Subject: Folding inspection drone with thermal camera

Hello,

We sell tools online to roof inspectors, fire crews and search teams. They want a folding quadcopter with a thermal and a visible camera on a stabilised gimbal, to keep in the car. We expect to sell 20,000 a year.

With propellers off it must fold into 260 × 150 × 120 mm, which is the inside of our case. Ready to fly it may weigh 1,300 g, and it must lift a further 850 g of equipment. Without that load it should hover for 33 minutes on 150 W. The battery must suit our 11.55 V charger and stay under 100 Wh, so that it can go by air.

The cameras are a 640 × 512 thermal core with a 13 mm lens and a 48-megapixel module. They must look from the horizon to straight down and 90° to each side, and hold a level picture while the aircraft leans 30° any way. It should sense obstacles all round and hold position without satellites. Pictures go on a microSD card, and data through USB-C. It flies in dry weather, from -10 to 40 °C.

Everything travels by parcel, so the packed aircraft must survive a 1 m drop. Returns eat our margin: customers must change propellers and battery without tools, and our returns desk must be able to change the camera unit or an arm with only a screwdriver.

Factory cost should stay below €1,500, of which the thermal core takes about half.

Regards,
Product manager

# The design

**What four rotors must lift**

At 1,150 g the aircraft hovers on 2.8 N a rotor. With 850 g more it weighs 2.0 kg, or 4.9 N a rotor. Leaning 30° at that mass takes 19.6 / cos 30° / 4 = 5.7 N. I size each rotor for 7.2 N at 9,000 rpm.

Hover power settles the propeller. Four 229 mm discs need about 60 W of ideal power at 1,150 g, so 150 W asks for 40% overall efficiency. Discs of 178 mm would need 77 W ideal, or 193 W at the same efficiency.

Energy is 150 W × 0.55 h = 82.5 Wh. The charger's voltage means three lithium polymer cells in series. At 7.1 Ah they hold 82 Wh, below the air limit.

**Getting 397 mm between rotors into the case**

Fixed arms don't fit. Plug-in arms would need high-current motor contacts at every root and could be lost, so the arms fold by about 107°.

Folded at one height, the two arms of a side would lie next to each other and widen both flanks. So the front arms hinge high in the nose and the rear arms low at the tail, and they fold past each other. The rear pair folds first. The two heights also let the front and rear discs overlap by about 13 mm in plan, with 51 mm between their planes.

The gimbal hangs in a bay under the nose. It needs 65 mm from its yaw motor to the lowest sweep of the camera. Below the 80 mm deep body it would make the aircraft about 155 mm high. In the bay, with roll level, the pitching camera clears the ground by 10 mm.

**Arms that lock without a catch**

Each hinge is a steel cartridge. A spring presses two toothed cams together, with about 75 N at each end of the fold. The motor's peak loads the fold with 0.16 N·m, and the rotor's 3.5° lean adds 7.2 × sin 3.5° × 0.1455 = 0.06. A cam that rises 0.7 mm over 12° would hold with 75 × 0.0007 / 0.209 = 0.25 N·m, which is a small margin. So the cam makes that rise within 6°, which doubles the hold to 0.50 N·m, over twice the load. Moulded shoulders stop the travel.

Lift bends the arm at right angles to the fold. At the hinge, 7.2 N × 145.5 mm = 1.05 N·m. Two journals about 13.4 mm apart take it with 78 N each, or about 5 MPa.

The cost aim decides the arm's construction. A carbon tube needs a bonded fitting at each end. One PA6-GF30 moulding brings hinge barrel, wire channel and motor cup together, and only its journals are reamed. Covers and legs are alike on left and right, which saves four moulds.

**Direct drive and tool-free propellers**

The motors are built round bought frameless 900 KV outrunner sets, rated at 0.085 N·m. I estimate 0.05 N·m in hover. Torque follows thrust, so full payload asks 0.05 × 4.9 / 2.8 = 0.087 N·m, slightly over the rating. Full thrust asks about 0.13, within the peak.

Bases and caps are turned from 6061-T6, with both bearing seats cut in one chucking. A hardened 2.99 mm shaft runs in two 683 bearings and also centres the propeller.

The propeller is pressed down and twisted 60°. Three lugs then spring up into square pockets. Lug shapes differ by hand, so a propeller can't lock onto the wrong motor. The blades swing on steel pins and open by spin.

**Keeping the picture level**

Straight down while leaning 30° needs 120° of downward pitch. I give pitch -135 to +45°, roll ±45° and yaw ±100°, with solid stops just beyond.

Each axis has a hollow-shaft motor with bearings and encoder, rated at 4.5 mN·m. A camera of some 80 g that is 1 mm out of balance asks 0.8 mN·m. No reducer is needed, and there is no backlash.

Yaw arm, yoke and camera housing are A380 die castings, which give thin, stiff walls and cast-in cable grooves at this volume. Four silicone dampers carry the gimbal. A tongue on its bracket sits in a notch of the nose shell, which catches it if a drop pulls the dampers out.

**One frame, thin shells**

A moulded PA6-GF30 frame carries hinges, battery, boards and the gimbal's rear tabs. The gimbal's front tongue rests in the nose shell. Ribs lead each pair of arms' lift from hinge to hinge. The PC-ABS shells carry little load, so their walls are 1.3 mm. Their side openings need slides in the moulds.

The battery slides in from behind. Two side latches hold it, and 3.4 mm of travel frees each hook. Its case is welded ultrasonically.

Hinge bases and cams are metal injection moulded from 42CrMo4 and hardened, since their ramps would be slow to mill. The connector clamp is stamped.

**Sensing, heat and wiring**

Twelve small cameras look forward, up, down, aft and to both sides, and two ultrasonic transducers measure height. A 20 mm blower cools the processor's finned sink and a plate on the motor board.

Three phase wires and a lamp pair run inside each arm, pass beside the hinge barrel and form a loop that feeds the fold. The gimbal's leads pass through its hollow axes. A flat cable joins it to the main board.

**Building and repairing it**

Motors go into the arms first, then the covers are welded on. The arms are screwed to the frame, the boards follow, and the motor leads are soldered from below. Then come shells, gimbal, battery and propellers.

Two screws hold both the slotted cover and the gimbal's rear tabs. Two more hold the plug's clamp. With those four out, the camera unit unhooks.

**Check against the brief**

- Folded size: met, about 233 × 135 × 107 mm with propellers off. Left on, they stick out well beyond the case's width. Stators lengthened from 9 to 13 mm for the torque make it 111 mm high, and the longer tail stays short of the folded front arms.
- Mass: met as drawn, 1,150 g. The 8.4 Ah cells add 60 g, and the stronger motors about as much if their 36 g sets grow with the torque. That leaves some 30 g for load mount and longer tail, so the changed aircraft must be weighed.
- Payload of 850 g: missed. Thrust suffices, 28.8 N against 19.6 N of weight, but the motors sit about 3% over their continuous rating in hover, and about 20% over it while leaning 30°. The body has no fixing for the load yet. At 1,300 g plus the load, leaning takes 21.1 / cos 30° / 4 = 6.1 N a rotor, or 0.109 N·m. So the motors must be rated at 0.12 N·m, which makes them longer and heavier, and the frame needs a locking load mount that leaves the belly's cameras and transducers a clear view.
- Hover power of 150 W: to be tested. At the full 1,300 g it asks for 48% overall efficiency; at 40% the aircraft would take 180 W.
- 33 minutes: missed narrowly. 82 Wh / 150 W gives 32.8 minutes, and that empties the pack with no landing reserve. It needs 8.4 Ah cells, about 16 mm longer, with case, frame and shells drawn out at the tail to match. 97 Wh leaves 15% at 150 W, but at 180 W it lasts only 32 minutes. So motors and propellers must reach the 48%, and the hover test must include the extra mass of battery, motors and load mount.
- Charger and air limit: met in voltage and energy, 11.55 V and 82 Wh, or 97 Wh with the larger cells. Whether the charger's plug fits the pack's nine-pole connector isn't known. I'd ask the buyer for its type, and add an adapter if it differs.
- Cameras: met. Both fit the camera housing.
- Camera angles: met in travel on all three axes. At 90° to the side, though, a front leg stands in the picture. I'd ask the buyer whether turning the aircraft will do.
- Obstacle sensing and position hold: to be tested.
- microSD and USB-C: met. Both sockets sit on the main board, each behind its own side door. The door's opening of 16.2 × 7.1 mm lets in the 12.35 × 6.5 mm grip of a USB-C plug.
- -10 to 40 °C: to be tested, with motor heat at full payload first.
- 1 m packed drop: to be tested.
- Propellers and battery without tools: met.
- Camera unit with a screwdriver: met, four screws.
- Arm with a screwdriver: missed. Its leads are soldered to the motor board. I chose solder over connectors for current and room. Screw terminals and a lamp plug must replace it, once room for them is found.
- Cost: not costed. Moulded arms, shared covers and legs, and bought motor sets serve it. Quotes for parts, moulds and assembly must show that all but the thermal core stays within about €750.

One more weak spot: all four motors at peak draw 62 A with the electronics, and the battery connector is rated at 60 A. So the flight controller caps the current at 60 A. Full thrust takes 47 A and stays below that.

The model that follows doesn't have the stronger motors, the load mount, the larger cells with their longer tail or the arm terminals yet. Its release waits for:

- Safety: motors, load mount, cells.
- The brief: arm terminals, costing, the buyer's answers on the side view and the charger's plug.
- Tests: mass, hover power, obstacle sensing and position hold, -10 to 40 °C, packed drop.

design.py (build123d, millimetres) builds the pieces and their assembly, and ends with product, the parts list, where each made piece names the folder of its shop programs. Its other words: bodies: what moves as one, the first standing still; joins: how the copies of a body hold; joints: a tree, each at 0 in the pose drawn; stops: copies that meet at the end of a range; followers: pushed along until they touch; springs: their two ends; cables: drawn only; order: each copy with the way it comes from, and how far; show: about six seconds of the product at work; yearly: how many are made in a year; spec: the ratings, loads, sizes and flows of such a product; drives: what moves each axis; tools: tool points with their payload; balances: it walks, flies, swims or balances; tolerances: datums, sizes and fits that matter, by piece. Part 1 of 4:

FILE: design.py
"""Folding quadcopter with a thermal and a visible camera on a three-axis gimbal. The nose points to -y, the aircraft's left to +x."""

import math
from bisect import bisect
from functools import cache
from itertools import accumulate

from build123d import *


# ---------------------------------------------------------------- sizes: fuselage
WALL, DRAFT, SEAM = 1.3, 1, 0.1
DIRECTOR_W, DIRECTOR_H = 0.5, 0.3  # energy directors of the ultrasonic welds, as moulded
WAIST_Z, LUG_TOP_Z, LUG_LOW_Z = 55, 44, 31.2
NOSE_Y, TAIL_Y, SHOULDER_Y, NOTCH_Y, LUG_Y, CHEEK_Y = -108, 92, -14, -45, 53.5, -37
NOSE_SEAM = [(-115, 78.6), (-99, 77), (-90, 75), (NOTCH_Y - 0.5, 72)]
# Rows of a skin: station, half width, height of the rim, height of the crown, fullness across, fullness upward.
UPPER_ROWS = [
    (NOSE_Y, 5, 75.5, 79.5, 2.4, 2.6), (-106.5, 13, 75.3, 81.5, 2.8, 2.9), (-103.5, 21, 75, 83.8, 3.3, 3.1), (-100, 29, 74.6, 86, 3.9, 3.3),
    (-96, 36, 74, 87.7, 4.2, 3.4), (-91, 39.2, 73.2, 89.3, 4.2, 3.4), (-80, 41.3, 72, 92, 3.7, 3.4), (-65, 42.5, 71, 95, 3.1, 3.4), (-52, 42.7, 70, 97.3, 2.7, 3.5),
    (-42, 41.7, 68, 99, 2.6, 3.8), (-33, 37.2, 64, 100.3, 2.8, 4.5), (-25, 31.7, 58, 101.2, 3.1, 5.8), (-17, 29.8, 52, 101.7, 3.1, 6.8),
    (-10, 29.7, 48, 101.8, 2.9, 7.2), (-4, 29.7, 45, 102, 2.8, 7.2), (3, 29.7, 43, 106.3, 2.5, 6.5), (12, 29.7, 43, 106.5, 2.4, 6.3),
    (45, 29.7, 43, 105.8, 2.3, 6.3), (78, 29.7, 43, 105.4, 2.3, 6.3), (86, 29.5, 43, 105, 2.3, 6.3), (90, 28.9, 43, 104.2, 2.4, 6.4), (TAIL_Y, 27.9, 43, 102.6, 2.5, 6.6)]
NOSE_ROWS = [
    (NOSE_Y, 5, 79.5, 74.5, 2.4, 2.6), (-106.5, 13, 79.3, 70.6, 2.8, 2.8), (-103.5, 21, 79, 68.2, 3.2, 3), (-100, 29, 78.6, 66.7, 3.8, 3.2),
    (-96, 36, 78, 65.8, 4.3, 3.2), (-91, 39.2, 77.2, 65.1, 4.6, 3.1), (-80, 41.3, 76, 63.9, 5, 3), (-65, 42.5, 75, 62, 5, 3), (-52, 42.7, 74, 59.3, 5, 3.2),
    (-40, 42.7, 73, 56, 5.5, 3.8), (-29, 42.4, 72, 55.1, 6, 4), (-22, 37.5, 72, 55.1, 8, 5), (SHOULDER_Y - 0.3, 30.4, 72, 55.1, 12, 8)]
BELLY_ROWS = [
    (CHEEK_Y, 28.9, 57, 20.8, 3.6, 4.2), (-30, 29.2, 57, 22.3, 3.9, 4.2), (-20, 29.5, 57, 25, 4.3, 4.4), (-8, 29.5, 57, 26, 4.6, 4.6), (40, 29.5, 57, 26, 4.6, 4.6),
    (75, 29.6, 57, 26, 4.6, 4.6), (85, 29.5, 57, 27, 4.6, 4.6), (90, 28.9, 57, 28.5, 4.6, 4.6), (TAIL_Y, 27.9, 57, 30, 4.6, 4.6)]
TOP_LUG_ROWS = [(52, 26, 42.4, 53, 3, 2.6), (54, 32, 42.4, 55, 3, 2.6), (57, 37.5, 42.4, 57, 3, 2.6), (61, 42, 42.4, 58.5, 3, 2.6), (67, 45.3, 42.4, 59.5, 3, 2.6),
                (73, 45.8, 42.4, 59.5, 3, 2.6), (80, 43.5, 42.4, 59.3, 3, 2.6), (85, 37.5, 42.4, 58, 3, 2.6), (88, 26, 42.4, 55, 3, 2.6)]
LOW_LUG_ROWS = [(51.5, 20, 32.5, 27, 5, 2.8), (53.5, 31, 32.5, 24.6, 5, 2.8), (56.5, 39, 32.5, 23.4, 5, 2.8), (61, 44, 32.5, 23, 5, 2.8), (67, 46, 32.5, 23, 5, 2.8),
                (73, 45.3, 32.5, 23, 5, 2.8), (78, 41, 32.5, 23.6, 5, 2.8), (81.5, 32, 32.5, 25, 5, 2.8), (83.5, 20, 32.5, 27.6, 5, 2.8)]
GRILLE_W, GRILLE_Y, GRILLE_SLOTS, GRILLE_PITCH = 46, (-4.6, 2.4), 13, 2.8
GILL_TOP, GILL_FOOT, GILL_PITCH, GILLS = (45.6, 80), (38.4, 60.5), 8.8, 5
VENT_Y, VENT_Z = (29.5, 35.5, 41.5), (35, 44)
DOOR_Y, DOOR_Z, DOOR_WALL, DOOR_BARB, PORT_WALL = (-1, 20), (32, 40.5), 1.1, 0.6, 1.75
DOOR_REBATE, DOOR_LEDGES, STRAP_AT, STRAP, STRAP_HEAD, STRAP_END_X = 0.7, (1, 3.8, 0.7), (18.5, 37.4), (0.9, 2), 3.2, 18.6  # ledges: in front, at the strap, above and below
COVER_TOP_Z, COVER_ARC, COVER_SLOTS, COVER_PITCH = 44.5, ((32, -26.5), (0, -14.2)), 14, 3
LANDING_Y, LANDING_W, LANDING_Z = (32, 53), 12, 25.9

# Vision cameras: centre of the window and the way it looks.
EYE_D, EYE_T, EYE_BODY_D, EYE_L = 10.6, 0.8, 7.6, 6
EYE_FLAT = 3.2  # clocks the sensor's rows
STEREO_X, STEREO_Y, STEREO_Z, POD_D, POD_END_Y = 31, -101, 76.5, 14.8, -90
EYE_STATIONS, EYE_TOP_Z, EYE_SIDE_X, EYE_SIDE_Z = (41.5, 79), 106.4, 27.6, 95
TOP_EYES = [((0, y, EYE_TOP_Z), (0, 0, 1)) for y in EYE_STATIONS]
SIDE_EYES = [((s * EYE_SIDE_X, y - 1, EYE_SIDE_Z), (s, 0, 0)) for s in (1, -1) for y in EYE_STATIONS]
DOWN_EYES = [((0, 8, 24.6), (0, 0, -1)), ((0, 72, 22), (0, 0, -1))]
TAIL_EYES = [((s * 16, TAIL_Y + 0.8, 37.6), (0, 1, 0)) for s in (1, -1)]
FRONT_EYES = [((s * STEREO_X, STEREO_Y, STEREO_Z), (0, -1, 0)) for s in (1, -1)]
SONAR_D, SONAR_L, SONAR_AT = 10.6, 6, (11.8, -6.8, 25.9)

# Frame
FLOOR_Z, FRAME_T, FRAME_X, BULKHEAD_Y, FRAME_END_Y, RAIL_Z, CHEEK_Z, SKIRT_Z = 52, 1.5, 27.4, -23, 89.5, 64, 77, 44.2
DECK_Z, DECK_Y, BRIDGE_Y = 84.2, -76, -46
RIB_T, BRIDGE_RIB_Z, BRIDGE_WALL_X, HOLD_DOWN = 1.5, 72.8, 24.7, (8, -12)
CROWN_RIBS, CROWN_RIB_Z, REAR_RIB_T, REAR_RIB_Z = ((-44.7, 22.5), (-26.2, 18.6)), 86, 2, 41.3  # on the bridge: station and half length
SOCKET_W, SOCKET_H, SOCKET_EAR = 24, 9, (2.2, 1.6)
BOSS_D, PILOT_D, CLEAR_D, SPOT_D, SCREW_L = 3.9, 1.35, 1.95, 3.6, 5  # 1.7 mm thread-forming screws
NOSE_SCREWS = [(s * 34, y, z) for s in (1, -1) for y, z in ((-50, 64), (-83, 70))]  # x, y, seat of the head
BELLY_SCREWS = [(s * x, y, z) for s in (1, -1) for x, y, z in ((21, -14.5, 29), (20.5, 42, 29), (23.5, 72.3, 26))]
HOOD_SCREWS = [(s * 12, -29) for s in (1, -1)]
TAIL_SCREWS, TAIL_EAR_Z = [(s * 31, 79) for s in (1, -1)], 48.5
TAB_AT, TAB_Z, TAB_T = (14.6, -21.7), 31, 1.4
CLAMP_X, CLAMP_Y, CLAMP_T, CLAMP_RISE = 9, -18.4, 0.3, 1.6

# Boards: outline, underside, thickness and screw holes.
MAIN_Z, MAIN_T, MAIN_W, MAIN_Y = 33, 1.6, 45, (-12, 24)
MAIN_SCREWS = [(s * CLAMP_X, CLAMP_Y) for s in (1, -1)] + [(s * 19, 21) for s in (1, -1)]
ESC_Z, ESC_T, ESC_W, ESC_Y = 36.4, 1.6, 42, (26, 85)
ESC_SCREWS = [(s * x, y) for s in (1, -1) for x, y in ((18, 29), (18, 82))]
NAV_Z, NAV_T, NAV_W, NAV_Y = 86.9, 0.8, 30, (-76, -46)
NAV_SCREWS = [(12, -73), (-12, -73), (12, -52), (-12, -52)]
IMU_AT, IMU_SIZE, IMU_R, IMU_PAD_T = (0, sum(y for y, _ in CROWN_RIBS) / 2), (16, 16, 0.8), 1.5, 3
SINK_W, SINK_Y, SINK_Z, SINK_T, FIN_Y, FIN_H, FINS = 24, (-12, 23), 37, 1.6, 9.5, 9, 6
SINK_SCREWS, CHIP_AT, CHIP_SIZE, CHIP_PAD_T = [(10, 1.5), (-10, 1.5)], (0, 8), (10, 10, 1.2), 0.5
FIN_PITCH, PATCH, PATCH_Y, LEG_ANTENNA, MESH, GIMBAL_PLUG = 4.2, (15, 15, 4), -65, (0.6, 48), (38, 0.3, 22.5), (10, 4, CLAMP_RISE)
COOLER, COOLER_Y, COOLER_R, COOLER_PAD, COOLER_PAD_X = (34, 45, 1.5), 55.7, 2, (9, 44, 1), 12
FAN_SIZE, FAN_Y, FAN_SCREWS = (20, 20, 6), -1.5, [(8, -9.5), (-8, 6.5)]
PORT_AT, DATA_SOCKET, CARD_SOCKET = (23.5, 8.1), (7.3, 8.94, 3.26), (14.5, 14, 1.8)  # middle of the mouth behind the left door; depth, width and height of each socket

# Battery
PACK_W, PACK_H, PACK_R, PACK_WALL, PACK_Y, PACK_END_Y, PACK_LEAD_IN = 50.6, 38.6, 4.4, 1.0, (-17.5, 80), 93.5, 2
PACK_Z = FLOOR_Z + 0.1 + PACK_H / 2
PACK_DRAFT, PACK_REBATE, REBATE_Z = 0.7, 0.7, (7.6, 9.6)  # the case steps in between these heights, so that the frame's catches reach in further
CELL, PACK_BOARD_Y, PACK_BOARD_T, PLUG_TIP = (46, 88, 11), -14.4, 1.6, -21.5
CELL_Z, CELL_PAD = [PACK_WALL - PACK_H / 2 + (k + 0.5) * CELL[2] for k in range(3)], (38, 80, 4)
CELL_GAP, CABLE_SLOT = 1, (6, 0.8)  # from the cells to the case's rear wall, and the way of the button's cable through that wall
CELL_Y = PACK_Y[1] - PACK_WALL - CELL_GAP - CELL[1] / 2
BUTTON_Z, BUTTON_Y, BUTTON_X, HOOK_Z, HOOK_Y, HOOK_X = (63, 82.5), (82, 90), 31.8, (57, 61), (80.3, 85), 27.7
CATCH_X, CATCH_END_Y = 24.7, FRAME_END_Y - 2  # each hook reaches 2.9 behind its catch
HOOK_NOTCH, SKIRT_PLAY = (CATCH_END_Y + 0.3, 1.7 - PACK_H / 2), 0.2  # end and floor of the cap's notch for hook and catch, which the latch's skirt closes
LATCH_X, LATCH_TRAVEL, LATCH_RIB_X, LATCH_SPRING = 22.6, 3.4, 12, (4.4, 0.45)
GUIDE_Z, GUIDE_T, GUIDE_X = 62, 1.6, 10.4  # the latch's guide blade

# ---------------------------------------------------------------- sizes: arms
CANT = 3.5  # each motor leans about its arm
# Hinge axis, height of its flange, sweep, folded sweep, length, height of the cup's rim, lean of the motor, rim of the channel (height at the hinge, slope).
FRONT = dict(at=(34, -36), z=79, sweep=-22.5, folded=84.5, length=145.5, rim=81, cant=-CANT, keel=(65.8, 0.054), cover=7.4, wires=-1, leg=(14, 10, 5.8, -1.3),
             rows=((3, 5, 78.3), (9, 5, 78.4), (13.5, 5.2, 82.3), (21, 5.6, 89), (30, 5.6, 89.8), (70, 5.5, 90.4), (108, 5.4, 91), (117, 5.7, 89.8), (125, 7.1, 86), (132, 9.6, 82.6), (139, 11.6, 80.4)))
REAR = dict(at=(35.5, 68), z=47, sweep=24.5, folded=-83, length=141, rim=30, cant=CANT, keel=(27.5, -0.045), cover=19.5, wires=1, leg=(11.8, 9.4, 3, -1.3),
            rows=((3, 5, 43.4), (14, 5, 43.5), (18, 5.4, 45.4), (24, 5.6, 45.6), (70, 5.5, 42.3), (103, 5.4, 39.7), (112, 5.7, 38.2), (120, 7.1, 34.6), (127, 9.6, 31.3), (134, 11.6, 29.4)))
ARMS = {"front": FRONT, "rear": REAR}
ARM_FULL, COVER_T, NECK_Z, NECK_END, NECK_ROOM = (3, 6.5), 1.3, LUG_LOW_Z + 0.4, 16, 4
SHEAR_BITE, SHEAR_H, SHEAR_LEAD_IN, SHEAR_RIB_T, SHEAR_SPAN = 0.2, 0.7, 0.5, 1, (31, 18)  # the covers' shear joints; span: from the hinge and from the motor
CUP_D, CUP_H, CUP_SEAT, CUP_FLOOR, SOLE_T, SPIGOT_H, LEG_SCREW_Y = 27.2, 9.5, 3.5, 1.4, 1.4, 1, 9.6
LAMP_W, LAMP_H, LAMP_LENS, LAMP_BOARD, LAMP_BOARD_X = 15, 8, (11, 5.4), (7, 9, 0.8), 7.2

# Hinge cartridge, greased: a spring presses two toothed cams together. Their peaked crests drive the arm to the nearer stop with 0.1 N m,
# and their steep ramps hold it there with 0.5 N m. The barrel runs in two reamed journals, on the base's boss and on the pin.
BARREL_D, BARREL_H, BARREL_FLOOR, BORE_D, PIN_D, PIN_SEAT_D, END_PLAY = 14, 16.5, 1.3, 9.6, 4, 4.2, 0.1
JOURNAL_D, JOURNAL_PLAY, FOOT_HUB = 9.8, 0.05, (5.8, 3)
FLANGE_T, FLANGE_SCREWS, FLANGE_PIPS, PIP_D = 2, [(-12, 4.3), (-12, -4.3), (-22, 0)], (-9.2, -17.6), 2
INSERT = (3.5, 4, 2.5)  # outside, length, thread
CAM_D, CAM_VALLEY, CAM_T, KEY_W, KEY_R, KEY_L = 9.2, 2, 1.6, 2.2, 5.7, 4.2
TOOTH_H, RAMP_BITE, RAMP_ARC, CREST_RISE, PEAK_ARC = 1.7, 0.7, 6, 0.7, 2  # the cam is lifted by RAMP_BITE over RAMP_ARC degrees, then by CREST_RISE up to mid travel
STOP_ARC, STOP_H, STOP_R, HINGE_SPRING = 22, 3.6, 5.9, (8.9, 1.4)
LEAD_NOTCH = (7, 13, 3)  # from, to and height of the leads' way out of an arm's root

# ---------------------------------------------------------------- sizes: motor and propeller, from the rim of the cup
BELL_D, BELL_Z, MAGNET_D, CAP_TOP, CAP_TOP_D = 27, (0.5, 14), 22.4, 17, 23.4
STATOR_D, STATOR_Z, TUBE_D, TUBE_TOP, BASE_D, BASE_T, SHAFT_D = 22, (2, 11), 9, 11.5, 23, 3, 3
# 683ZZ with MC5 clearance, 13 to 20 um, of which the pressed outer ring takes 11 at most, at -10 C. The shaft slides in the inner rings with 2 to 14 um
BEARING, BEARING_SEAT, SHAFT_FIT = (3, 7, 3), 6.99, -0.01
SHAFT_END_PLAY = 0.05  # each motor's shim is picked from grades of 0.16 to 0.44, in steps of 0.02, to leave 0.03 to 0.07
MOTOR_BOLTS, SEAT_BOLTS, LEAD_X, LEAD_D, SLEEVE_BORE = 16, 17.2, -8.3, 3.4, 2.9
CAP_VENT_R, CAP_VENT_W, CAP_VENT_ARC = 10, 2.2, 64
SEAT_D, SEAT_T, RING_D, RING_TOP = 20.4, 1.3, 13.8, 21.5
# Bayonet. Three lugs, as reach and width for each hand: the long ones don't pass the short gaps, nor the wide ones the narrow gaps.
LUGS, LUG_T, LEDGE_T, POCKET_H, STEM_D, TWIST = {1: (5.5, 2.2), -1: (4.7, 3.2)}, 1.4, 1.1, 0.8, 6.4, 60
TOE_REACH, TOE_W = LUGS[1][0], 1.3  # on the leading flank of each short lug: it meets the seat's rib, and its gap is too narrow for a long lug
SHAFT_TOP, HUB_BORE, SPRING_GROOVE, SHIM = 25.5, SHAFT_D + SHAFT_FIT + 0.04, (5.2, 9.4, 2.5), (4.3, 3.1, 0.3)
HUB_TOP, PLATE_T, ROOT_T, HUB_T, HUB_W, PIVOT_R, BLADE_PIN_D, POST_D = 29, 2, 2.6, 1.5, 9, 9.5, 3.2, 7
PROP_SPRING = (9, 0.6)
# Radius, leading edge (across, height), trailing edge (across, height), thickness: a 9 x 3.8 inch blade.
BLADE_ROWS = [(11.5, 3.3, -3.4, -3.3, -3.4, 2.1), (15, 4.3, -3.3, -4.5, -3.6, 2.1), (19, 5.9, -3, -5.7, -4.4, 2.1), (24, 8.1, -2.6, -7, -5.4, 2), (30, 10.2, -2.3, -8.8, -6.9, 2),
              (38, 12.2, -2.1, -10.8, -8.7, 1.9), (46, 13.7, -2.1, -11.9, -10, 1.9), (55, 14.8, -2.3, -12.3, -10.4, 1.8), (65, 15.3, -2.6, -12.4, -9.8, 1.7),
              (75, 15.2, -3.1, -12.1, -8.7, 1.6), (85, 14, -3.6, -11, -7.6, 1.5), (95, 11.7, -4.1, -9.2, -6.6, 1.35), (104, 8.3, -4.5, -6.6, -5.9, 1.2),
              (110, 5.2, -4.7, -4.3, -5.5, 1.1), (114.5, 2, -4.9, -2, -5.2, 1)]
BLADE_LAND = 0.85  # thickness of a blade's edges
PROP_ANGLE = {("front", 1): -111.5, ("front", -1): -67.5, ("rear", 1): -69, ("rear", -1): -112.7}

# ---------------------------------------------------------------- sizes: gimbal
YAW_Y, YAW_Z, ROLL_Y, PITCH_Y, LENS_Z = -74, 67.5, -54, -82.5, 33.8
DRIVE_D, DRIVE_L, DRIVE_BASE, DRIVE_BORE, DRIVE_BOLTS = 17, 7.5, 2, 3, 11
CAST_T, CAST_DRAFT = 1.5, 1.5
CAMERA_W, CAMERA_H, CAMERA_R, CAMERA_Y, CAMERA_BACK, CAMERA_BEVEL, CHIN = 47.2, 32.6, 4.5, (-19, 13.5), 18.5, (4.5, 2.8), 1.6
FACE_W, FACE_H, FACE_T, THERMAL_X, THERMAL_D, VISIBLE_X, VISIBLE_D = 39.6, 24, 1, -6.5, 20, 13.6, 7
CAMERA_SCREWS, CORE_SIZE, CORE_END, CORE_SCREWS = [(19.6, 12.4), (-19.6, -12.4)], 21, 9.5, [(THERMAL_X - 8, 8), (THERMAL_X + 8, -8)]
YOKE_X, YOKE_T, YOKE_H, YOKE_BAR, HUB_D, CAP_H = 24.2, 3, 13, 4.6, 19, 2.6
BEAM_T, LOOM_W, LOOM_DEPTH, PITCH_BEARING = 2, 5, 1.3, (5, 8, 2.5)  # MR85ZZ
BEAM_DROP, BEAM_STEP = 1.5, 6  # behind the yaw motor the beam steps down, which leaves the dampers room to sway
YAW_RANGE, ROLL_RANGE, PITCH_RANGE = (-100, 100), (-45, 45), (-135, 45)
PEG, PEG_R, YAW_LUG, ROLL_LUG = (1.5, 6), 6.3, (9.9, 11.2, 2.4), (14.1, 16.7)  # end stops, a degree or two past each range
SIDE_SCREW = (11.2, 10.6)
FRONT_DAMPER, REAR_DAMPER, DAMPER_X, DAMPER_D, EYELET_D = (-81, 71.6), (-32.5, 37.5), (11.3, 17.8), 7.4, 4
TONGUE_W, CATCH_W, CATCH_DROP, BARB_D = 16, 5.6, 1.5, 6.4
MOUNT_LINE = [(-92.2, 80.1), (-57.6, 80.1), (-32, 60.5), (-27.5, TAB_Z - TAB_T / 2), (-18.3, TAB_Z - TAB_T / 2)]  # middle of the web, seen from the side
BRACKET_LINE = [(-85.5, YAW_Z + DRIVE_L + CAST_T / 2), (-57.7, YAW_Z + DRIVE_L + CAST_T / 2), (-41, 59.5), (-39.3, 31.7), (-37.3, 31.7)]
BAY_ROOF, BAY_RAMP = 81.1, [(-54.7, 81.1), (-28, 61.5), (-26.8, 50)]
BAY_PLANS = [(54, [(19, -95, 14), (32.5, -82, 14), (32.8, -62, 24), (26.3, -46, 20), (26, -20, 0)]), (83, [(17, -88, 8), (25, -81, 8), (25, -62, 24), (20.3, -46, 20), (20, -20, 0)])]


# ---------------------------------------------------------------- outlines and simple bodies
def polygon(points):
    """A face through the points; a third number rounds that corner."""
    face = Face(Wire.make_polygon([(p[0], p[1], 0) for p in points]))
    for p in points:
        if len(p) > 2 and p[2]:
            face = face.fillet_2d(p[2], [face.vertices().sort_by_distance((p[0], p[1], 0))[0]])
    return face if face.normal_at().Z > 0 else -face


def oblong(u0, u1, v0, v1, r=0):
    return polygon([(u0, v0, r), (u1, v0, r), (u1, v1, r), (u0, v1, r)])


def stadium(a, b, w):
    """A slot of width w between the centres a and b."""
    a, b = Vector(a), Vector(b)
    t = (b - a).normalized() * (w / 2)
    n = Vector(-t.Y, t.X)
    return Face(Wire([Edge.make_line(a - n, b - n), Edge.make_three_point_arc(b - n, b + t, b + n), Edge.make_line(b + n, a + n), Edge.make_three_point_arc(a + n, a - t, a - n)]))


def mirrored(half):
    """A whole outline from its half on +x."""
    return [p for p in half if p[0]] + [(-p[0], *p[1:]) for p in half[::-1] if p[0]]


def polar(r, angle):
    return r * math.cos(math.radians(angle)), r * math.sin(math.radians(angle))


def sector(r0, r1, middle, arc):
    a = [middle - arc / 2, middle, middle + arc / 2]
    face = Face(Wire([Edge.make_line(polar(r0, a[0]), polar(r1, a[0])), Edge.make_three_point_arc(*[polar(r1, t) for t in a]),
                      Edge.make_line(polar(r1, a[2]), polar(r0, a[2])), Edge.make_three_point_arc(*[polar(r0, t) for t in a[::-1]])]))
    return face


def pulled(face, start, end, draft, way):
    face = face.translate(way * start)
    run = way * (end - start)
    face = face if face.normal_at().dot(run) > 0 else -face
    return Solid.extrude_taper(face, run, draft) if draft else Solid.extrude(face, run)


def slab(face, z0, z1, draft=0):
    """An outline in x and y, true at z0 and drawn to z1; it narrows by the draft."""
    return pulled(face, z0, z1, draft, Vector(0, 0, 1))


def across(face, x0, x1, draft=0):
    """The same for an outline in y and z."""
    return pulled(Plane.YZ * face, x0, x1, draft, Vector(1, 0, 0))


def along(face, y0, y1, draft=0):
    """The same for an outline in x and z."""
    return pulled(Plane.XZ * face, y0, y1, draft, Vector(0, 1, 0))


def block(x0, x1, y0, y1, z0, z1):
    return Solid.make_box(abs(x1 - x0), abs(y1 - y0), abs(z1 - z0), Plane((min(x0, x1), min(y0, y1), min(z0, z1))))


def rod(at, way, d, start, end, draft=0):
    """A round of diameter d at start, measured from at along way; toward its end it grows by the draft."""
    way, length = Vector(way).normalized(), abs(end - start)
    plane = Plane(Vector(at) + way * start, z_dir=way * (end - start))
    return Solid.make_cone(d / 2, d / 2 + length * math.tan(math.radians(draft)), length, plane) if draft else Solid.make_cylinder(d / 2, length, plane)


def post(x, y, d, z0, z1, draft=0):
    return rod((x, y, 0), (0, 0, 1), d, z0, z1, draft)


def turned(profile):
    """A profile of radii and heights, turned about z."""
    return Solid.revolve(Plane.XZ * polygon(profile), 360, Axis.Z)


def tube(outer, inner, z0, z1):
    return turned([(inner / 2, z0), (outer / 2, z0), (outer / 2, z1), (inner / 2, z1)])


def below(line, drop=0, half=80, far=-40):
    """All that lies between a line in y and z and the height far."""
    line = [(y, z - drop) for y, z in line]
    return across(polygon([*line, (line[-1][0], far), (line[0][0], far)]), -half, half)


def strip(line, t):
    """A band of thickness t about a line."""
    points = [Vector(p) for p in line]
    ways = [(b - a).normalized() for a, b in zip(points, points[1:])]
    normals = [Vector(-w.Y, w.X) for w in (ways[0], *ways, ways[-1])]
    steps = [(a + b) * (t / 2 / (1 + a.dot(b))) for a, b in zip(normals, normals[1:])]
    return polygon([tuple(p + s)[:2] for p, s in zip(points, steps)] + [tuple(p - s)[:2] for p, s in zip(points, steps)][::-1])


def director(start, end, way):
    """An energy director: a sharp ridge from start to end that points along way. It melts in the weld, and is drawn into the piece that it meets."""
    run = Vector(end) - Vector(start)
    return Solid.extrude(Plane(start, x_dir=way, z_dir=run) * polygon([(0, -DIRECTOR_W / 2), (DIRECTOR_H, 0), (0, DIRECTOR_W / 2)]), run)


def both(*shapes):
    return [*shapes, *(s.mirror(Plane.YZ) for s in shapes)]


def cut(*shapes):
    add(list(shapes), mode=Mode.SUBTRACT)


def keep(shape):
    add(shape, mode=Mode.INTERSECT)


def facing(at, way):
    return Plane(at, z_dir=way).location


def bolts(circle, count=3, first=0):
    return [polar(circle / 2, first + k * 360 / count) for k in range(count)]


# ---------------------------------------------------------------- skins
def curve(rows):
    """A function that gives the row at any station, on curves that never overshoot the given rows."""
    stations = [r[0] for r in rows]
    rates = [[(v - u) / (b[0] - a[0]) for u, v in zip(a, b)] for a, b in zip(rows, rows[1:])]
    slopes = [rates[0], *([2 * p * q / (p + q) if p * q > 0 else 0 for p, q in zip(a, b)] for a, b in zip(rates, rates[1:])), rates[-1]]

    def row(s):
        s = min(max(s, stations[0]), stations[-1])
        k = min(bisect(stations, s), len(rows) - 1) - 1
        h = stations[k + 1] - stations[k]
        t = (s - stations[k]) / h
        return [(1 + 2 * t) * (1 - t) ** 2 * a + t * (1 - t) ** 2 * h * p + t * t * (3 - 2 * t) * b + t * t * (t - 1) * h * q
                for a, b, p, q in zip(rows[k], rows[k + 1], slopes[k], slopes[k + 1])]
    return row


def spaced(fine, count, gap):
    """count of the fine rows or points, at even steps."""
    run = [0, *accumulate(gap(a, b) for a, b in zip(fine, fine[1:]))]
    spots = [(min(bisect(run, s := run[-1] * k / (count - 1)), len(run) - 1) - 1, s) for k in range(count)]
    return [[a + (b - a) * (s - run[i]) / (run[i + 1] - run[i]) for a, b in zip(fine[i], fine[i + 1])] for i, s in spots]


def arch(y, half, rim, crown, n, m, wall, lean):
    """One section of a skin: from the rim on +x over the crown to the rim on -x, with draft, and closed below the rim."""
    high, slope = crown - rim, math.tan(math.radians(DRAFT))
    turns = [k * math.pi / 120 for k in range(1, 60)]
    rises = [0, *(math.sin(t) ** (2 / m) for t in turns), 1]
    widths = [1, *(math.cos(t) ** (2 / n) for t in turns), 0]
    side = spaced([((half - slope * abs(high) * r) * w, rim + high * r) for w, r in zip(widths, rises)], 10, math.dist)
    points = [Vector(x, y - lean * abs(z - rim), z) for x, z in side + [(-x, z) for x, z in side[-2::-1]]]
    step, up = (points[1] - points[0]).length, math.copysign(1, high)
    ways = [Vector(-slope, -lean * s, up * s) * step for s in (1, -1)]
    edges = [Edge.make_spline(points, ways, parameters=list(range(len(points))), scale=False)]
    ends = [points[-1], *([points[-1] - Vector(0, -lean, up), points[0] - Vector(0, -lean, up)] if wall else []), points[0]]
    return Wire(edges + [Edge.make_line(a, b) for a, b in zip(ends, ends[1:])])


def skin(rows, wall=0, count=30, span=None, lean=0):
    """A smooth body along y through the rows, or with wall the room inside it. lean drafts the end at +y."""
    row, up = curve(rows), math.copysign(1, rows[0][3] - rows[0][2])
    y0, y1 = span or (rows[0][0] + wall * 1.3, rows[-1][0] - wall)
    fine = []
    for k in range(401):
        y = y0 + (y1 - y0) * k / 400
        near = [(row(y + wall * math.sin(a / 6)), wall * math.cos(a / 6)) for a in range(-8, 9)]
        _, _, rim, _, n, m = row(y)
        fine.append((y, min(r[1] - d for r, d in near), rim, up * min(up * r[3] - d for r, d in near), n, m))
    sections = spaced(fine, count, lambda a, b: math.hypot(b[0] - a[0], b[1] - a[1], 2 * (b[3] - a[3])))
    return Solid.make_loft([arch(*r, wall, lean * max(0, 1 - (y1 - r[0]) / 40)) for r in sections])


@cache
def upper_skin(wall=0):
    return skin(UPPER_ROWS, wall, 60, lean=0.02)


@cache
def nose_skin(wall=0):
    return skin(NOSE_ROWS, wall, 32)


@cache
def belly_skin(wall=0):
    return skin(BELLY_ROWS, wall, 30, (CHEEK_Y - wall, TAIL_Y - wall), lean=0.02)


@cache
def top_lugs(wall=0):
    return skin(TOP_LUG_ROWS, wall, 22)


@cache
def low_lugs(wall=0):
    return skin(LOW_LUG_ROWS, wall, 30) & slab(oblong(-60, 60, LUG_Y + 1 + wall, 80.9 - wall), LUG_LOW_Z + 2, 20, 8)


# ---------------------------------------------------------------- fuselage
UPPER_SEAM = [*NOSE_SEAM, (NOTCH_Y, FRONT["z"] + FLANGE_T + 0.3), (-23, FRONT["z"] + FLANGE_T + 0.3), (-19.5, 77), (-19, FRONT["z"] - BARREL_H - 0.2),
              (SHOULDER_Y - 0.2, FRONT["z"] - BARREL_H - 0.2), (SHOULDER_Y, WAIST_Z),
              (LUG_Y, WAIST_Z), (LUG_Y + 0.6, LUG_TOP_Z), (110, LUG_TOP_Z)]
LOWER_SEAM = [*NOSE_SEAM, (NOTCH_Y, FRONT["z"] - BARREL_H - 0.2), (0, FRONT["z"] - BARREL_H - 0.2)]
BELLY_SEAM = [(-60, WAIST_Z), (LUG_Y - SEAM, WAIST_Z), (LUG_Y + 0.9, LUG_LOW_Z + SEAM), (81, LUG_LOW_Z + SEAM), (81.7, LUG_TOP_Z), (110, LUG_TOP_Z)]
BEZEL_FRONT = [(12.5, 76.6, 3), (23, 69.9, 4), (STEREO_X, 69.9), (STEREO_X, 83), (23, 82, 10), (12, 80.4, 20)]
BEZEL_PLAN = [(0, NOSE_Y - 0.3), (8, NOSE_Y + 0.3), (15, -105.9), (21, -103), (25, STEREO_Y + 0.2), (STEREO_X, STEREO_Y + 1.5)]


def eye_place(at, way):
    return Plane(at, (0, 1, 0) if way[0] else (1, 0, 0), way).location


def eye_barrel(play, z0, z1):
    return post(0, 0, EYE_BODY_D + play, z0, z1) - block(EYE_FLAT + play / 2, 9, -9, 9, z0 - 1, z1 + 1)


def eye_seat(at, way):
    """The stepped and flatted bore of a vision camera."""
    return [rod(at, way, EYE_D + 0.1, -EYE_T, 3), eye_place(at, way) * eye_barrel(0.15, -EYE_L - 0.5, 0)]


def bezel_opening():
    """The notch that both nose shells leave for the bezel."""
    band = polygon(mirrored([(x, z + math.copysign(SEAM, z - 78), *r) for x, z, *r in BEZEL_FRONT]))
    return [along(band, -115, STEREO_Y + 5.5), *[rod(at, way, POD_D + 2 * SEAM, STEREO_Y - POD_END_Y - SEAM, 9) for at, way in FRONT_EYES]]


def grille_window(gap=0):
    y, w = sum(GRILLE_Y) / 2, GRILLE_Y[1] - GRILLE_Y[0]
    return slab(stadium(((w - GRILLE_W) / 2, y), ((GRILLE_W - w) / 2, y), w - 2 * gap), 91, 112)


def pack_opening():
    return along(polygon(mirrored([(PACK_W / 2 + 1, 30), (PACK_W / 2 + 0.3, PACK_Z + PACK_H / 2 + 0.3, PACK_R)])), FRAME_END_Y - 1.5, 110)


def flank_openings():
    """On the left flank: gills, the seats of the side cameras and the notch for the battery's button."""
    gills = [across(stadium((GILL_TOP[0] - k * GILL_PITCH, GILL_TOP[1]), (GILL_FOOT[0] - k * GILL_PITCH, GILL_FOOT[1]), 1.1), 25.5, 33) for k in range(GILLS)]
    notch = across(oblong(BUTTON_Y[0] - 0.5, 100, BUTTON_Z[0] - 0.5, BUTTON_Z[1] + 0.5, 2.5), 24, 33)
    return [*gills, notch, *eye_seat(*SIDE_EYES[0]), *eye_seat(*SIDE_EYES[1])]


@cache
def make_upper_shell():
    with BuildPart() as shell:
        add(upper_skin())
        add(top_lugs())
        add(slab(stadium((0, EYE_STATIONS[0]), (0, EYE_STATIONS[1]), 22), EYE_TOP_Z - 4, EYE_TOP_Z, 48))  # ridge of the upward cameras
        add([rod(at, way, EYE_D + 2, 0, -16, 6) & block(-40, 40, 0, 99, 60, 110) for at, way in SIDE_EYES])
        cut(below(UPPER_SEAM))
        cut(top_lugs(WALL))
        cut(upper_skin(WALL))
        add([rod(at, way, EYE_D + 1.6, -3.2, -1, DRAFT) for at, way in TOP_EYES])
        crown = [post(x, y, BOSS_D, z + WALL, 99, 0.6) for x, y, z in NOSE_SCREWS] + [post(x, y, BOSS_D, FRONT["z"], 105, 0.6) for x, y in HOOD_SCREWS]
        bosses = [upper_skin(WALL / 2) & b for b in crown] + [top_lugs(WALL / 2) & post(x, y, BOSS_D, TAIL_EAR_Z, 62, DRAFT) for x, y in TAIL_SCREWS]
        add(bosses + [post(x, y, BOSS_D, z + WALL, 76, 0.6) for x, y, z in NOSE_SCREWS])
        cut(*[post(x, y, PILOT_D, z, z + 5.8) for x, y, z in NOSE_SCREWS], *[post(x, y, PILOT_D, FRONT["z"], FRONT["z"] + 4.5) for x, y in HOOD_SCREWS],
            *[post(x, y, PILOT_D, TAIL_EAR_Z, TAIL_EAR_Z + 4.2) for x, y in TAIL_SCREWS])
        x, y = HOLD_DOWN
        add([upper_skin(WALL / 2) & rib for rib in both(slab(oblong(x - 0.65, x + 0.65, y - 3, y + 3), 104, PACK_Z + PACK_H / 2 + 0.4, 0.6))])  # keep the battery down
        cut(*bezel_opening(), grille_window(), pack_opening())
        cut(*both(*flank_openings()), *[s for eye in TOP_EYES for s in eye_seat(*eye)])
    return shell.part


@cache
def make_top_grille():
    with BuildPart() as grille:
        add(upper_skin() & grille_window(0.05))
        cut(upper_skin(WALL + 0.2))
        cut(*[slab(oblong(x - 0.65, x + 0.65, GRILLE_Y[0] + 3.2, GRILLE_Y[1] - 1), 90, 112) for x in [(k - (GRILLE_SLOTS - 1) / 2) * GRILLE_PITCH for k in range(GRILLE_SLOTS)]])
    return grille.part


@cache
def gimbal_bay(grow=0):
    """The room under the nose in which the gimbal hangs; grow moves its walls outward."""
    rings = [Pos(0, 0, z) * polygon(mirrored([(x + grow, y - grow * (y < -70), r) for x, y, r in plan])).outer_wire() for z, plan in BAY_PLANS]
    ramp = [(-120, BAY_ROOF + grow), *[(y + grow * f, z + grow * g) for (y, z), f, g in zip(BAY_RAMP, (0.35, 0.95, 1), (1, 0.5, 0))]]
    return Solid.make_loft(rings, ruled=True) & below(ramp)


def mount_window():
    """The gimbal mount's tongue rests on the sill of this window. The bracket's tongue hangs in the notch below it, which catches it before the dampers pull out."""
    half, sill, notch = TONGUE_W / 2 + 0.2, MOUNT_LINE[0][1] - TAB_T / 2, CATCH_W / 2 + CATCH_DROP
    return along(polygon(mirrored([(notch, YAW_Z + DRIVE_L - CATCH_DROP), (notch + 0.1, sill), (half, sill), (half + 0.2, 90)])), -93.5, -85.5)


def nose_waist():
    return block(-FRAME_X - 0.5, FRAME_X + 0.5, BULKHEAD_Y - 2.3, 0, 40, 90)


@cache
def make_nose_shell():
    with BuildPart() as shell:
        add(nose_skin())
        cut(nose_skin(WALL))
        cut(below(LOWER_SEAM, SEAM, far=120))
        add(gimbal_bay(WALL) & nose_skin(WALL / 2).fuse(block(-36, 36, -94, -20, 72, 90)))
        add([nose_skin(WALL / 2) & post(x, y, 5.8, z + WALL, 55, DRAFT) for x, y, z in NOSE_SCREWS])
        cut(gimbal_bay())
        add(both(block(4, 7.5, -84.8, -82.8, MOUNT_LINE[0][1] + TAB_T / 2, BAY_ROOF + 0.2)))  # hold the mount's tongue down on its sill
        cut(*[post(x, y, SPOT_D, z, 50, DRAFT) for x, y, z in NOSE_SCREWS], *[post(x, y, CLEAR_D, z - 1, z + 3) for x, y, z in NOSE_SCREWS])
        cut(*bezel_opening(), mount_window(), nose_waist())
    return shell.part


def bezel_behind(back):
    """All that lies behind the bezel's front, moved back."""
    points = [(-x, y + back) for x, y in BEZEL_PLAN[:0:-1]] + [(x, y + back) for x, y in BEZEL_PLAN]
    corners = [points[-1], (50, points[-1][1]), (50, -60), (-50, -60), (-50, points[0][1]), points[0]]
    return slab(Face(Wire([Edge.make_spline([Vector(p) for p in points]), *(Edge.make_line(a, b) for a, b in zip(corners, corners[1:]))])), 50, 100)


@cache
def make_bezel():
    with BuildPart() as bezel:
        add(along(polygon(mirrored(BEZEL_FRONT)), -112, -90))
        keep(bezel_behind(0))
        cut(bezel_behind(2.8))
        add([rod(at, way, POD_D, -2.9, end, -0.7) for at, way in FRONT_EYES for end in (0, STEREO_Y - POD_END_Y)])
        for at, way in FRONT_EYES:
            cut(rod(at, way, EYE_D + 2.1, -EYE_T, 3), eye_place(at, way) * eye_barrel(0.15, -3, 0), rod(at, way, EYE_D + 0.6, -2.4, -12, DRAFT))
    return bezel.part


def make_lens_ring():
    with BuildPart() as ring:
        add(tube(EYE_D + 2, EYE_D + 0.05, -EYE_T, 0.25))
    return ring.part


def cover_zone(gap=0):
    """The slotted cover's share of the belly."""
    (x, y), (_, tip) = COVER_ARC
    corners = [(x, y - gap), (x, -60), (-x, -60), (-x, y - gap)]
    face = Face(Wire([Edge.make_three_point_arc(corners[-1], (0, tip - gap), corners[0]), *(Edge.make_line(a, b) for a, b in zip(corners, corners[1:]))]))
    return slab(face, 5, COVER_TOP_Z - gap)


def door_window(gap=0):
    return across(oblong(DOOR_Y[0] + gap, DOOR_Y[1] - gap, DOOR_Z[0] + gap, DOOR_Z[1] - gap, 1.5), 22, 33)


DOOR_PLACES = [Pos(), Pos(0, sum(DOOR_Y)) * Rot(0, 0, 180)]


def port_window(gap=0, lips=0):
    """The opening inside the door's rebate."""
    near, far, edge = DOOR_LEDGES
    return across(oblong(DOOR_Y[0] + near + gap - lips, DOOR_Y[1] - far - gap + lips, DOOR_Z[0] + edge + gap + 2 * lips, DOOR_Z[1] - edge - gap - 2 * lips, 0.9), 22, 33)


def strap_way(gap, x0, x1):
    (y, z), (t, w) = STRAP_AT, STRAP
    return block(x0, x1, y - t / 2 - gap, y + t / 2 + gap, z - w / 2 - gap, z + w / 2 + gap)


@cache
def belly_side_openings(side):
    """Door and vents of the left side (0) or the right (1)."""
    vents = [across(oblong(y - 1, y + 1, *VENT_Z, 0.8), 23, 33) for y in VENT_Y]
    port = [DOOR_PLACES[side] * s for s in (door_window() - belly_skin(DOOR_REBATE), port_window(), strap_way(0.1, 22, 33))]
    return port + [v.mirror(Plane.YZ) if side else v for v in vents]


def landing_outline(gap=0):
    return stadium((0, LANDING_Y[0] + LANDING_W / 2), (0, LANDING_Y[1] - LANDING_W / 2), LANDING_W - 2 * gap)


def belly_floor_openings():
    x, y, z = SONAR_AT
    return [*[s for eye in DOWN_EYES for s in eye_seat(*eye)], *both(post(x, y, SONAR_D + 0.1, 20, z + 3.5)), slab(landing_outline(), 20, LANDING_Z + 1.2), slab(landing_outline(1), 20, 30),
            *[post(x, y, SPOT_D, z, 18, DRAFT) for x, y, z in BELLY_SCREWS], *[post(x, y, CLEAR_D, z - 1, z + 2) for x, y, z in BELLY_SCREWS]]


@cache
def make_belly_cover():
    with BuildPart() as belly:
        add(belly_skin())
        add(low_lugs())
        add([rod(at, way, EYE_D + 2, 0, -5.5, 48) for at, way in DOWN_EYES] + [rod(at, way, EYE_D + 1.6, 0, -2.2, 3) for at, way in TAIL_EYES])
        cut(belly_skin(WALL))
        cut(low_lugs(WALL))
        cut(below(BELLY_SEAM, SEAM, far=120), cover_zone())
        floor = belly_skin(WALL / 2).fuse(low_lugs(WALL / 2))
        add([floor & post(x, y, 5.8, z + WALL, 20, DRAFT) for x, y, z in BELLY_SCREWS])
        add([b & (belly_skin(WALL / 2) - belly_skin(PORT_WALL)) for b in both(block(21, 33, DOOR_Y[0] - 1, DOOR_Y[1] + 1, 20, DOOR_Z[1] + 1))])  # backs the doors' rebates
        add([*both(post(*SONAR_AT[:2], SONAR_D + 2.2, SONAR_AT[2] + 3, SONAR_AT[2] + 0.9, DRAFT)), slab(landing_outline(-1), LANDING_Z + 0.8, LANDING_Z + 2.2)])
        cut(*belly_side_openings(0), *belly_side_openings(1), *belly_floor_openings(), *[s for eye in TAIL_EYES for s in eye_seat(*eye)])
    return belly.part


def cover_openings():
    x, y = TAB_AT
    seat = TAB_Z - TAB_T - WALL
    slots = [slab(stadium((u, -33.6), (u, -27.2), 1.5), 10, 31) for u in [(k - (COVER_SLOTS - 1) / 2) * COVER_PITCH for k in range(COVER_SLOTS)]]
    return [*slots, *both(post(x, y, SPOT_D, seat, 18, DRAFT), post(x, y, CLEAR_D, seat - 1, TAB_Z))]


@cache
def make_slotted_cover():
    with BuildPart() as cover:
        add(belly_skin() & cover_zone(SEAM))
        cut(belly_skin(WALL))
        add([belly_skin(WALL / 2) & b for b in both(post(*TAB_AT, 5.8, TAB_Z - TAB_T, 20, DRAFT))])
        cut(*cover_openings())
    return cover.part

@cache
def make_port_door():
    """Soft door over the card slot or the data port. Its flange seats in a rebate and a lip at each end snaps in behind the wall; a nail lifts it at the nick, and it hangs on its barbed strap."""
    middle, (y, z), (t, w), end = sum(DOOR_Y) / 2, STRAP_AT, STRAP, STRAP_END_X
    strap = [(28.2, -w / 2), (end + 2.4, -w / 2), (end + 2.4, -STRAP_HEAD / 2), (end, 0.3 - w / 2)]
    with BuildPart() as door:
        add(door_window(0.05) - belly_skin(DOOR_REBATE - 0.02))
        add(port_window(0.05))
        keep(belly_skin())
        add(belly_skin(PORT_WALL + 0.15) & port_window(0, DOOR_BARB))
        cut(belly_skin(PORT_WALL + 0.9), belly_skin(DOOR_WALL) & port_window(DOOR_WALL))  # hollow behind, for the card's end
        add(along(polygon([(x, z + v) for x, v in strap] + [(x, z - v) for x, v in strap[::-1]]), y - t / 2, y + t / 2))
        cut(across(oblong(middle - 2, middle + 2, DOOR_Z[1] - 0.65, DOOR_Z[1] + 1, 0.4), 20, 33))
    return door.part


def make_landing_window():
    with BuildPart() as window:
        add(slab(landing_outline(0.05), LANDING_Z, LANDING_Z + 1.2))
        cut(*[post(0, y, 7.5, LANDING_Z + 0.15, LANDING_Z - 1) for y in (LANDING_Y[0] + LANDING_W / 2, LANDING_Y[1] - LANDING_W / 2)])
    return window.part


def frame_line(drop=0):
    """The frame's upper face, seen from the side: deck, bridge between the front hinges, bulkhead and floor of the battery bay."""
    return [(DECK_Y - 20, DECK_Z - drop), (BRIDGE_Y - 2.5 - drop * 0.7, DECK_Z - drop), (BRIDGE_Y - drop * 0.5, FRONT["z"] - drop), (BULKHEAD_Y - 0.6 - drop, FRONT["z"] - drop),
            (BULKHEAD_Y - drop, FLOOR_Z - drop), (TAIL_Y + 20, FLOOR_Z - drop)]


def hinge_well(grow=0):
    """The sunk seat of the left rear hinge in the frame's floor."""
    x, y = REAR["at"]
    return slab(oblong(x + FLANGE_SCREWS[2][0] - 4.5 - grow, 40, y - 8.3 - grow, y + 8.3 + grow, 1.5 + grow), FLOOR_Z + 8, REAR["z"] - grow, DRAFT)


def hinge_screws(arm):
    return [(arm["at"][0] + x, arm["at"][1] + y) for x, y in FLANGE_SCREWS]


def socket_holder():
    """On the left of the battery's socket: the slot in which its ear is caught, and the rib that it stands on."""
    half, (reach, t), top = SOCKET_W / 2, SOCKET_EAR, PACK_Z + SOCKET_H / 2
    face = BULKHEAD_Y - 0.3 + t
    holder = slab(oblong(half + 0.05, half + reach + 1.9, BULKHEAD_Y - 1.3, face + 1.7), FLOOR_Z - 0.1, top, 0.6)
    slot = across(polygon([(BULKHEAD_Y, FLOOR_Z), (face - 0.1, FLOOR_Z), (face + 0.15, top + 1), (BULKHEAD_Y - 0.55, top + 1)]), half - 1, half + reach + 1)
    slot &= slab(oblong(half - 2, half + reach + 0.3, BULKHEAD_Y - 2, face + 2), top + 1, FLOOR_Z, 0.6)
    return [holder - slot, slab(oblong(8.4, 9.8, BULKHEAD_Y - 1, PACK_Y[0] - 1.5), FLOOR_Z - 0.1, PACK_Z - SOCKET_H / 2, 0.6)]


def frame_ways():
    """Ways for the leads: down the bulkhead at each side, and through the floor under the battery's socket."""
    side = slab(oblong(19.2, BRIDGE_WALL_X - 0.1, BULKHEAD_Y - 4, BULKHEAD_Y + 5), FRONT["z"] + 1, FLOOR_Z - 2, 0.8)
    return [*both(side), block(-6.6, 6.6, BULKHEAD_Y + 0.2, BULKHEAD_Y + 9, 45, FLOOR_Z + 1)]


def frame_plan():
    bridge_x = FRONT["at"][0] - BARREL_D / 2 - 0.4
    return polygon(mirrored([(16, DECK_Y - 0.5, 3), (16, BRIDGE_Y - 4, 1), (bridge_x - 4, BRIDGE_Y + 0.5), (bridge_x, BRIDGE_Y + 2.5), (bridge_x, BULKHEAD_Y - 3), (FRAME_X, BULKHEAD_Y - 2.6),
                             (FRAME_X, FRAME_END_Y - 2), (FRAME_X - 2, FRAME_END_Y)]))


@cache
def make_frame():
    """Glass-filled chassis that carries hinges, boards, gimbal, battery and shells"""
    under = FLOOR_Z - FRAME_T
    with BuildPart() as frame:
        add(below(frame_line()) - below(frame_line(FRAME_T), half=90, far=-50))
        keep(slab(frame_plan(), under, 90, 0.7))
        rail = polygon([(BULKHEAD_Y - 2, 50), (BULKHEAD_Y - 2, 80), (SHOULDER_Y - 6, 80), (25, RAIL_Z), (54, RAIL_Z), (58, FLOOR_Z + 3), (59, 50)])
        catch = [(CATCH_X, HOOK_Y[1] + 0.2), (FRAME_X, HOOK_Y[1] + 0.2), (FRAME_X, CATCH_END_Y), (CATCH_X + 0.8, CATCH_END_Y), (CATCH_X, CATCH_END_Y - 1.1)]
        add(both(slab(oblong(FRAME_X - 1.75, FRAME_X, BULKHEAD_Y - 1, 58.4), FLOOR_Z, CHEEK_Z, 0.7) & across(rail, 20, 30),
                 slab(oblong(FRAME_X - 1.5, FRAME_X, BULKHEAD_Y + 1, FRAME_END_Y - 2), under, SKIRT_Z, DRAFT),
                 slab(polygon(catch), FLOOR_Z, HOOK_Z[1] - 0.2, 0.6)))  # rails, skirts and the latches' catches
        add(slab(oblong(-PACK_W / 2, PACK_W / 2, FRAME_END_Y - 0.5, TAIL_Y - 0.3), FLOOR_Z, SKIRT_Z, DRAFT))  # apron under the battery
        add([slab(oblong(-FRAME_X + 1, FRAME_X - 1, y - 0.5, y + 0.5), under, under - 2, DRAFT) for y in (25, 50)])
        add(both(slab(oblong(FRAME_X - 1.6, FRAME_X - 0.1, REAR["at"][1] + 9, HOOK_Y[1] + 1), FLOOR_Z, HOOK_Z[0] - 0.3, DRAFT)))  # buttresses of the catches
        # Cross ribs carry each pair of arms' lift from hinge to hinge; side walls lead the front pair's into the rails.
        wall_x, bridge = BRIDGE_WALL_X + RIB_T, FRONT["z"] - FRAME_T + 0.2
        add([slab(oblong(0.3 - wall_x, wall_x - 0.3, y - RIB_T / 2, y + RIB_T / 2), bridge, BRIDGE_RIB_Z, DRAFT) for _, y in hinge_screws(FRONT)[:2]])
        add([slab(oblong(-half, half, y - RIB_T / 2, y + RIB_T / 2), FRONT["z"] - 0.1, CROWN_RIB_Z, DRAFT) for y, half in CROWN_RIBS])
        add([slab(oblong(1 - FRAME_X, FRAME_X - 1, y - REAR_RIB_T / 2, y + REAR_RIB_T / 2), under + 0.1, REAR_RIB_Z, DRAFT) for y in (REAR["at"][1] - 9.4, REAR["at"][1] + 9.4)])
        gusset = [(BRIDGE_Y + 3, 80), (BRIDGE_Y + 3, BRIDGE_RIB_Z), (-32.5, BRIDGE_RIB_Z), (BULKHEAD_Y - 2, 64), (BULKHEAD_Y + 1, 64), (BULKHEAD_Y + 1, 80)]
        add(both(slab(oblong(BRIDGE_WALL_X, wall_x, BRIDGE_Y + 3.5, BULKHEAD_Y - 1), bridge - 0.8, 60, 0.6) & across(polygon(gusset), 20, 30),
                 slab(oblong(BRIDGE_WALL_X, wall_x, BRIDGE_Y + 3.5, BULKHEAD_Y - 1), bridge - 0.8, FRONT["z"] - 0.1, 0.6)))
        add(both(hinge_well(FRAME_T) & block(0, FRAME_X, 0, 99, 0, FLOOR_Z)))
        x, y = TAIL_SCREWS[0]
        add(both(slab(stadium((FRAME_X + 1, y), (x, y), 4.6), TAIL_EAR_Z, TAIL_EAR_Z - FRAME_T)))
        cut(*both(hinge_well(), block(FRAME_X - 2, 30, REAR["at"][1] - 8, REAR["at"][1] + 8, 40, REAR["z"] - FRAME_T)))
        hung = [(x, y, z + WALL) for x, y, z in BELLY_SCREWS] + [(s * TAB_AT[0], TAB_AT[1], TAB_Z) for s in (1, -1)]
        hung += [(x, y, MAIN_Z + MAIN_T) for x, y in MAIN_SCREWS] + [(x, y, ESC_Z + ESC_T) for x, y in ESC_SCREWS]
        add([post(x, y, BOSS_D - 0.2, z, REAR["z"] - 1 if 60 < y < 76 else under + 0.2, 0.9) for x, y, z in hung])
        add([post(x, y, BOSS_D, NAV_Z, DECK_Z - 0.2, DRAFT) for x, y in NAV_SCREWS])
        add(both(*[post(x, y, INSERT[0] + 2.6, arm["z"] - INSERT[1] - (1.8 if y > REAR["at"][1] else 0.5), arm["z"] - 0.2, DRAFT) for arm in ARMS.values() for x, y in hinge_screws(arm)]))
        add(both(*[post(arm["at"][0] + x, arm["at"][1], PIP_D, arm["z"] - 0.2, arm["z"] + FLANGE_T - 0.4) for arm in ARMS.values() for x in FLANGE_PIPS], *socket_holder()))
        cut(*[post(x, y, PILOT_D, z, z + 5.4) for x, y, z in hung], *[post(x, y, PILOT_D, NAV_Z, DECK_Z - 3) for x, y in NAV_SCREWS])
        cut(*both(*[post(x, y, INSERT[0], arm["z"] - INSERT[1] - 0.5, arm["z"] + 1) for arm in ARMS.values() for x, y in hinge_screws(arm)]))
        cut(*[post(x, y, CLEAR_D, 70, 85) for x, y in HOOD_SCREWS], *[post(x, y, CLEAR_D, 44, 49) for x, y in TAIL_SCREWS], *frame_ways())
        cut(across(polygon([(TAIL_Y - 2.3, FLOOR_Z + 0.1), (TAIL_Y + 1, FLOOR_Z + 0.1), (TAIL_Y + 1, FLOOR_Z - 1.1)]), -PACK_W / 2 - 0.1, PACK_W / 2 + 0.1))  # leads the battery in
    return frame.part


# ---------------------------------------------------------------- arms
def keel(arm, s):
    return arm["keel"][0] + arm["keel"][1] * s


def travel(arm):
    return arm["folded"] - arm["sweep"]


def key_angle(arm):
    """Of the cam's teeth in the arm: they lie under the base's teeth and stops at mid travel. Its keys lie square to them, clear of where lift bears."""
    return -(arm["sweep"] + arm["folded"]) / 2


def cup_place(arm, hand=1):
    return Pos(arm["length"], 0, arm["rim"]) * Rot(hand * arm["cant"], 0, 0)


@cache
def arm_skin(end, wall=0):
    arm = ARMS[end]
    rows = [(s, half, keel(arm, s) - 1, top, *ARM_FULL) for s, half, top in arm["rows"]]
    return skin(rows, wall, 80, (4.5, arm["length"] - 8) if wall else None).rotate(Axis.Z, -90)


def channel(end, wall):
    """The room in an arm, between barrel and cup; the walls thicken toward the root."""
    arm, r = ARMS[end], CUP_D / 2 + 0.5 - (WALL - wall)
    cup = cup_place(arm) * turned([(0, -15), (r - 0.4, -15), (r + 0.4, -CUP_SEAT - 1), (r + 1.7, -WALL), (r + 2.8, 9), (0, 9)])
    barrel = post(0, 0, BARREL_D + 0.1 - 2 * (WALL - wall), arm["z"] - BARREL_H - 2, arm["z"] + 2, DRAFT).rotate(Axis.Z, 180)
    collar = post(0, 0, BARREL_D + 0.9 + 2 * wall, arm["z"] - STOP_H - 0.2 - wall, arm["z"] + 12, DRAFT).rotate(Axis.Z, 180)
    inner = NECK_ROOM / 2 + WALL - wall
    flanks = [slab(polygon([(0, s * inner), (18, s * inner), (32, s * (inner + 2.4)), (32, s * 9), (0, s * 9)]), arm["z"] + 12, arm["z"] - 22, 0.6) for s in (1, -1)]
    return arm_skin(end, wall) - cup - barrel - collar - flanks


def canted(arm, d, z0, z1, draft):
    """A round between two canted faces of the cup, with its wall along the mould's pull."""
    centre = lambda z: (arm["length"], (cup_place(arm) * Pos(0, 0, -CUP_H)).position.Y * 0.5, arm["rim"] + z)
    rings = [Pos(centre(z)) * Rot(arm["cant"], 0, 0) * Wire.make_circle(d / 2 - k * abs(z1 - z0) * math.tan(math.radians(draft))) for k, z in enumerate((z0, z1))]
    return Solid.make_loft(rings, ruled=True)


def under_keel(end, lift=0):
    arm = ARMS[end]
    line = [(s, keel(arm, s)) for s in (-20, 200)] if end == "front" else [(-20, NECK_Z), (NECK_END, NECK_Z), *[(s, keel(arm, s)) for s in (arm["cover"], 200)]]
    return along(polygon([*[(s, z + lift) for s, z in line], (200, -20), (-20, -20)]), -40, 40)


def arm_notches(end):
    """Open downward: for the lamp's lens at the tip, and where the leads leave the root and the cup."""
    arm = ARMS[end]
    z, (near, far, high) = NECK_Z if end == "rear" else keel(arm, 8), LEAD_NOTCH
    lamp = across(polygon([(-5.3, -CUP_H - 2), (5.3, -CUP_H - 2), (4.7, -CUP_SEAT - CUP_FLOOR - 0.1), (-4.7, -CUP_SEAT - CUP_FLOOR - 0.1)]), 9, 18)
    return [cup_place(arm) * lamp, along(polygon([(near - 0.2, z - 3), (far + 0.2, z - 3), (far, z + high, 2), (near, z + high, 2)]), 0, 9 * arm["wires"]),
            slab(oblong(arm["length"] - 17, arm["length"] - 10, -2.8, 2.8), arm["rim"] - 14, arm["rim"] - 5.4, DRAFT)]


def barrel_room(end):
    arm = ARMS[end]
    top, floor = arm["z"], arm["z"] - BARREL_H + BARREL_FLOOR
    bore = post(0, 0, BORE_D, top + 1, floor, -0.55) - post(0, 0, FOOT_HUB[0], floor, floor + FOOT_HUB[1], -DRAFT)
    keyways = [slab(oblong(-KEY_W / 2 - 0.13, KEY_W / 2 + 0.13, 4, KEY_R + 0.2), top + 1, top - 10, 0.5).rotate(Axis.Z, key_angle(arm) + a) for a in (0, 180)]
    stops = [slab(sector(STOP_R - 0.1, BARREL_D / 2 + 0.2, key_angle(arm) + a, abs(travel(arm)) + STOP_ARC), top + 1, top - STOP_H - 0.2) for a in (0, 180)]
    return [bore, *keyways, *stops, post(0, 0, PIN_D - 0.2, floor + FOOT_HUB[1] + 1, floor - 3)]


def journals(end):
    top = ARMS[end]["z"]
    return [dict(at=(0, 0, top - END_PLAY), along=(0, 0, -1), d=JOURNAL_D - 0.1, ream=JOURNAL_D, depth=CAM_VALLEY + 0.6),
            dict(at=(0, 0, top - BARREL_H), along=(0, 0, 1), d=PIN_D - 0.1, ream=PIN_D + JOURNAL_PLAY, depth=BARREL_FLOOR + FOOT_HUB[1] + 1)]
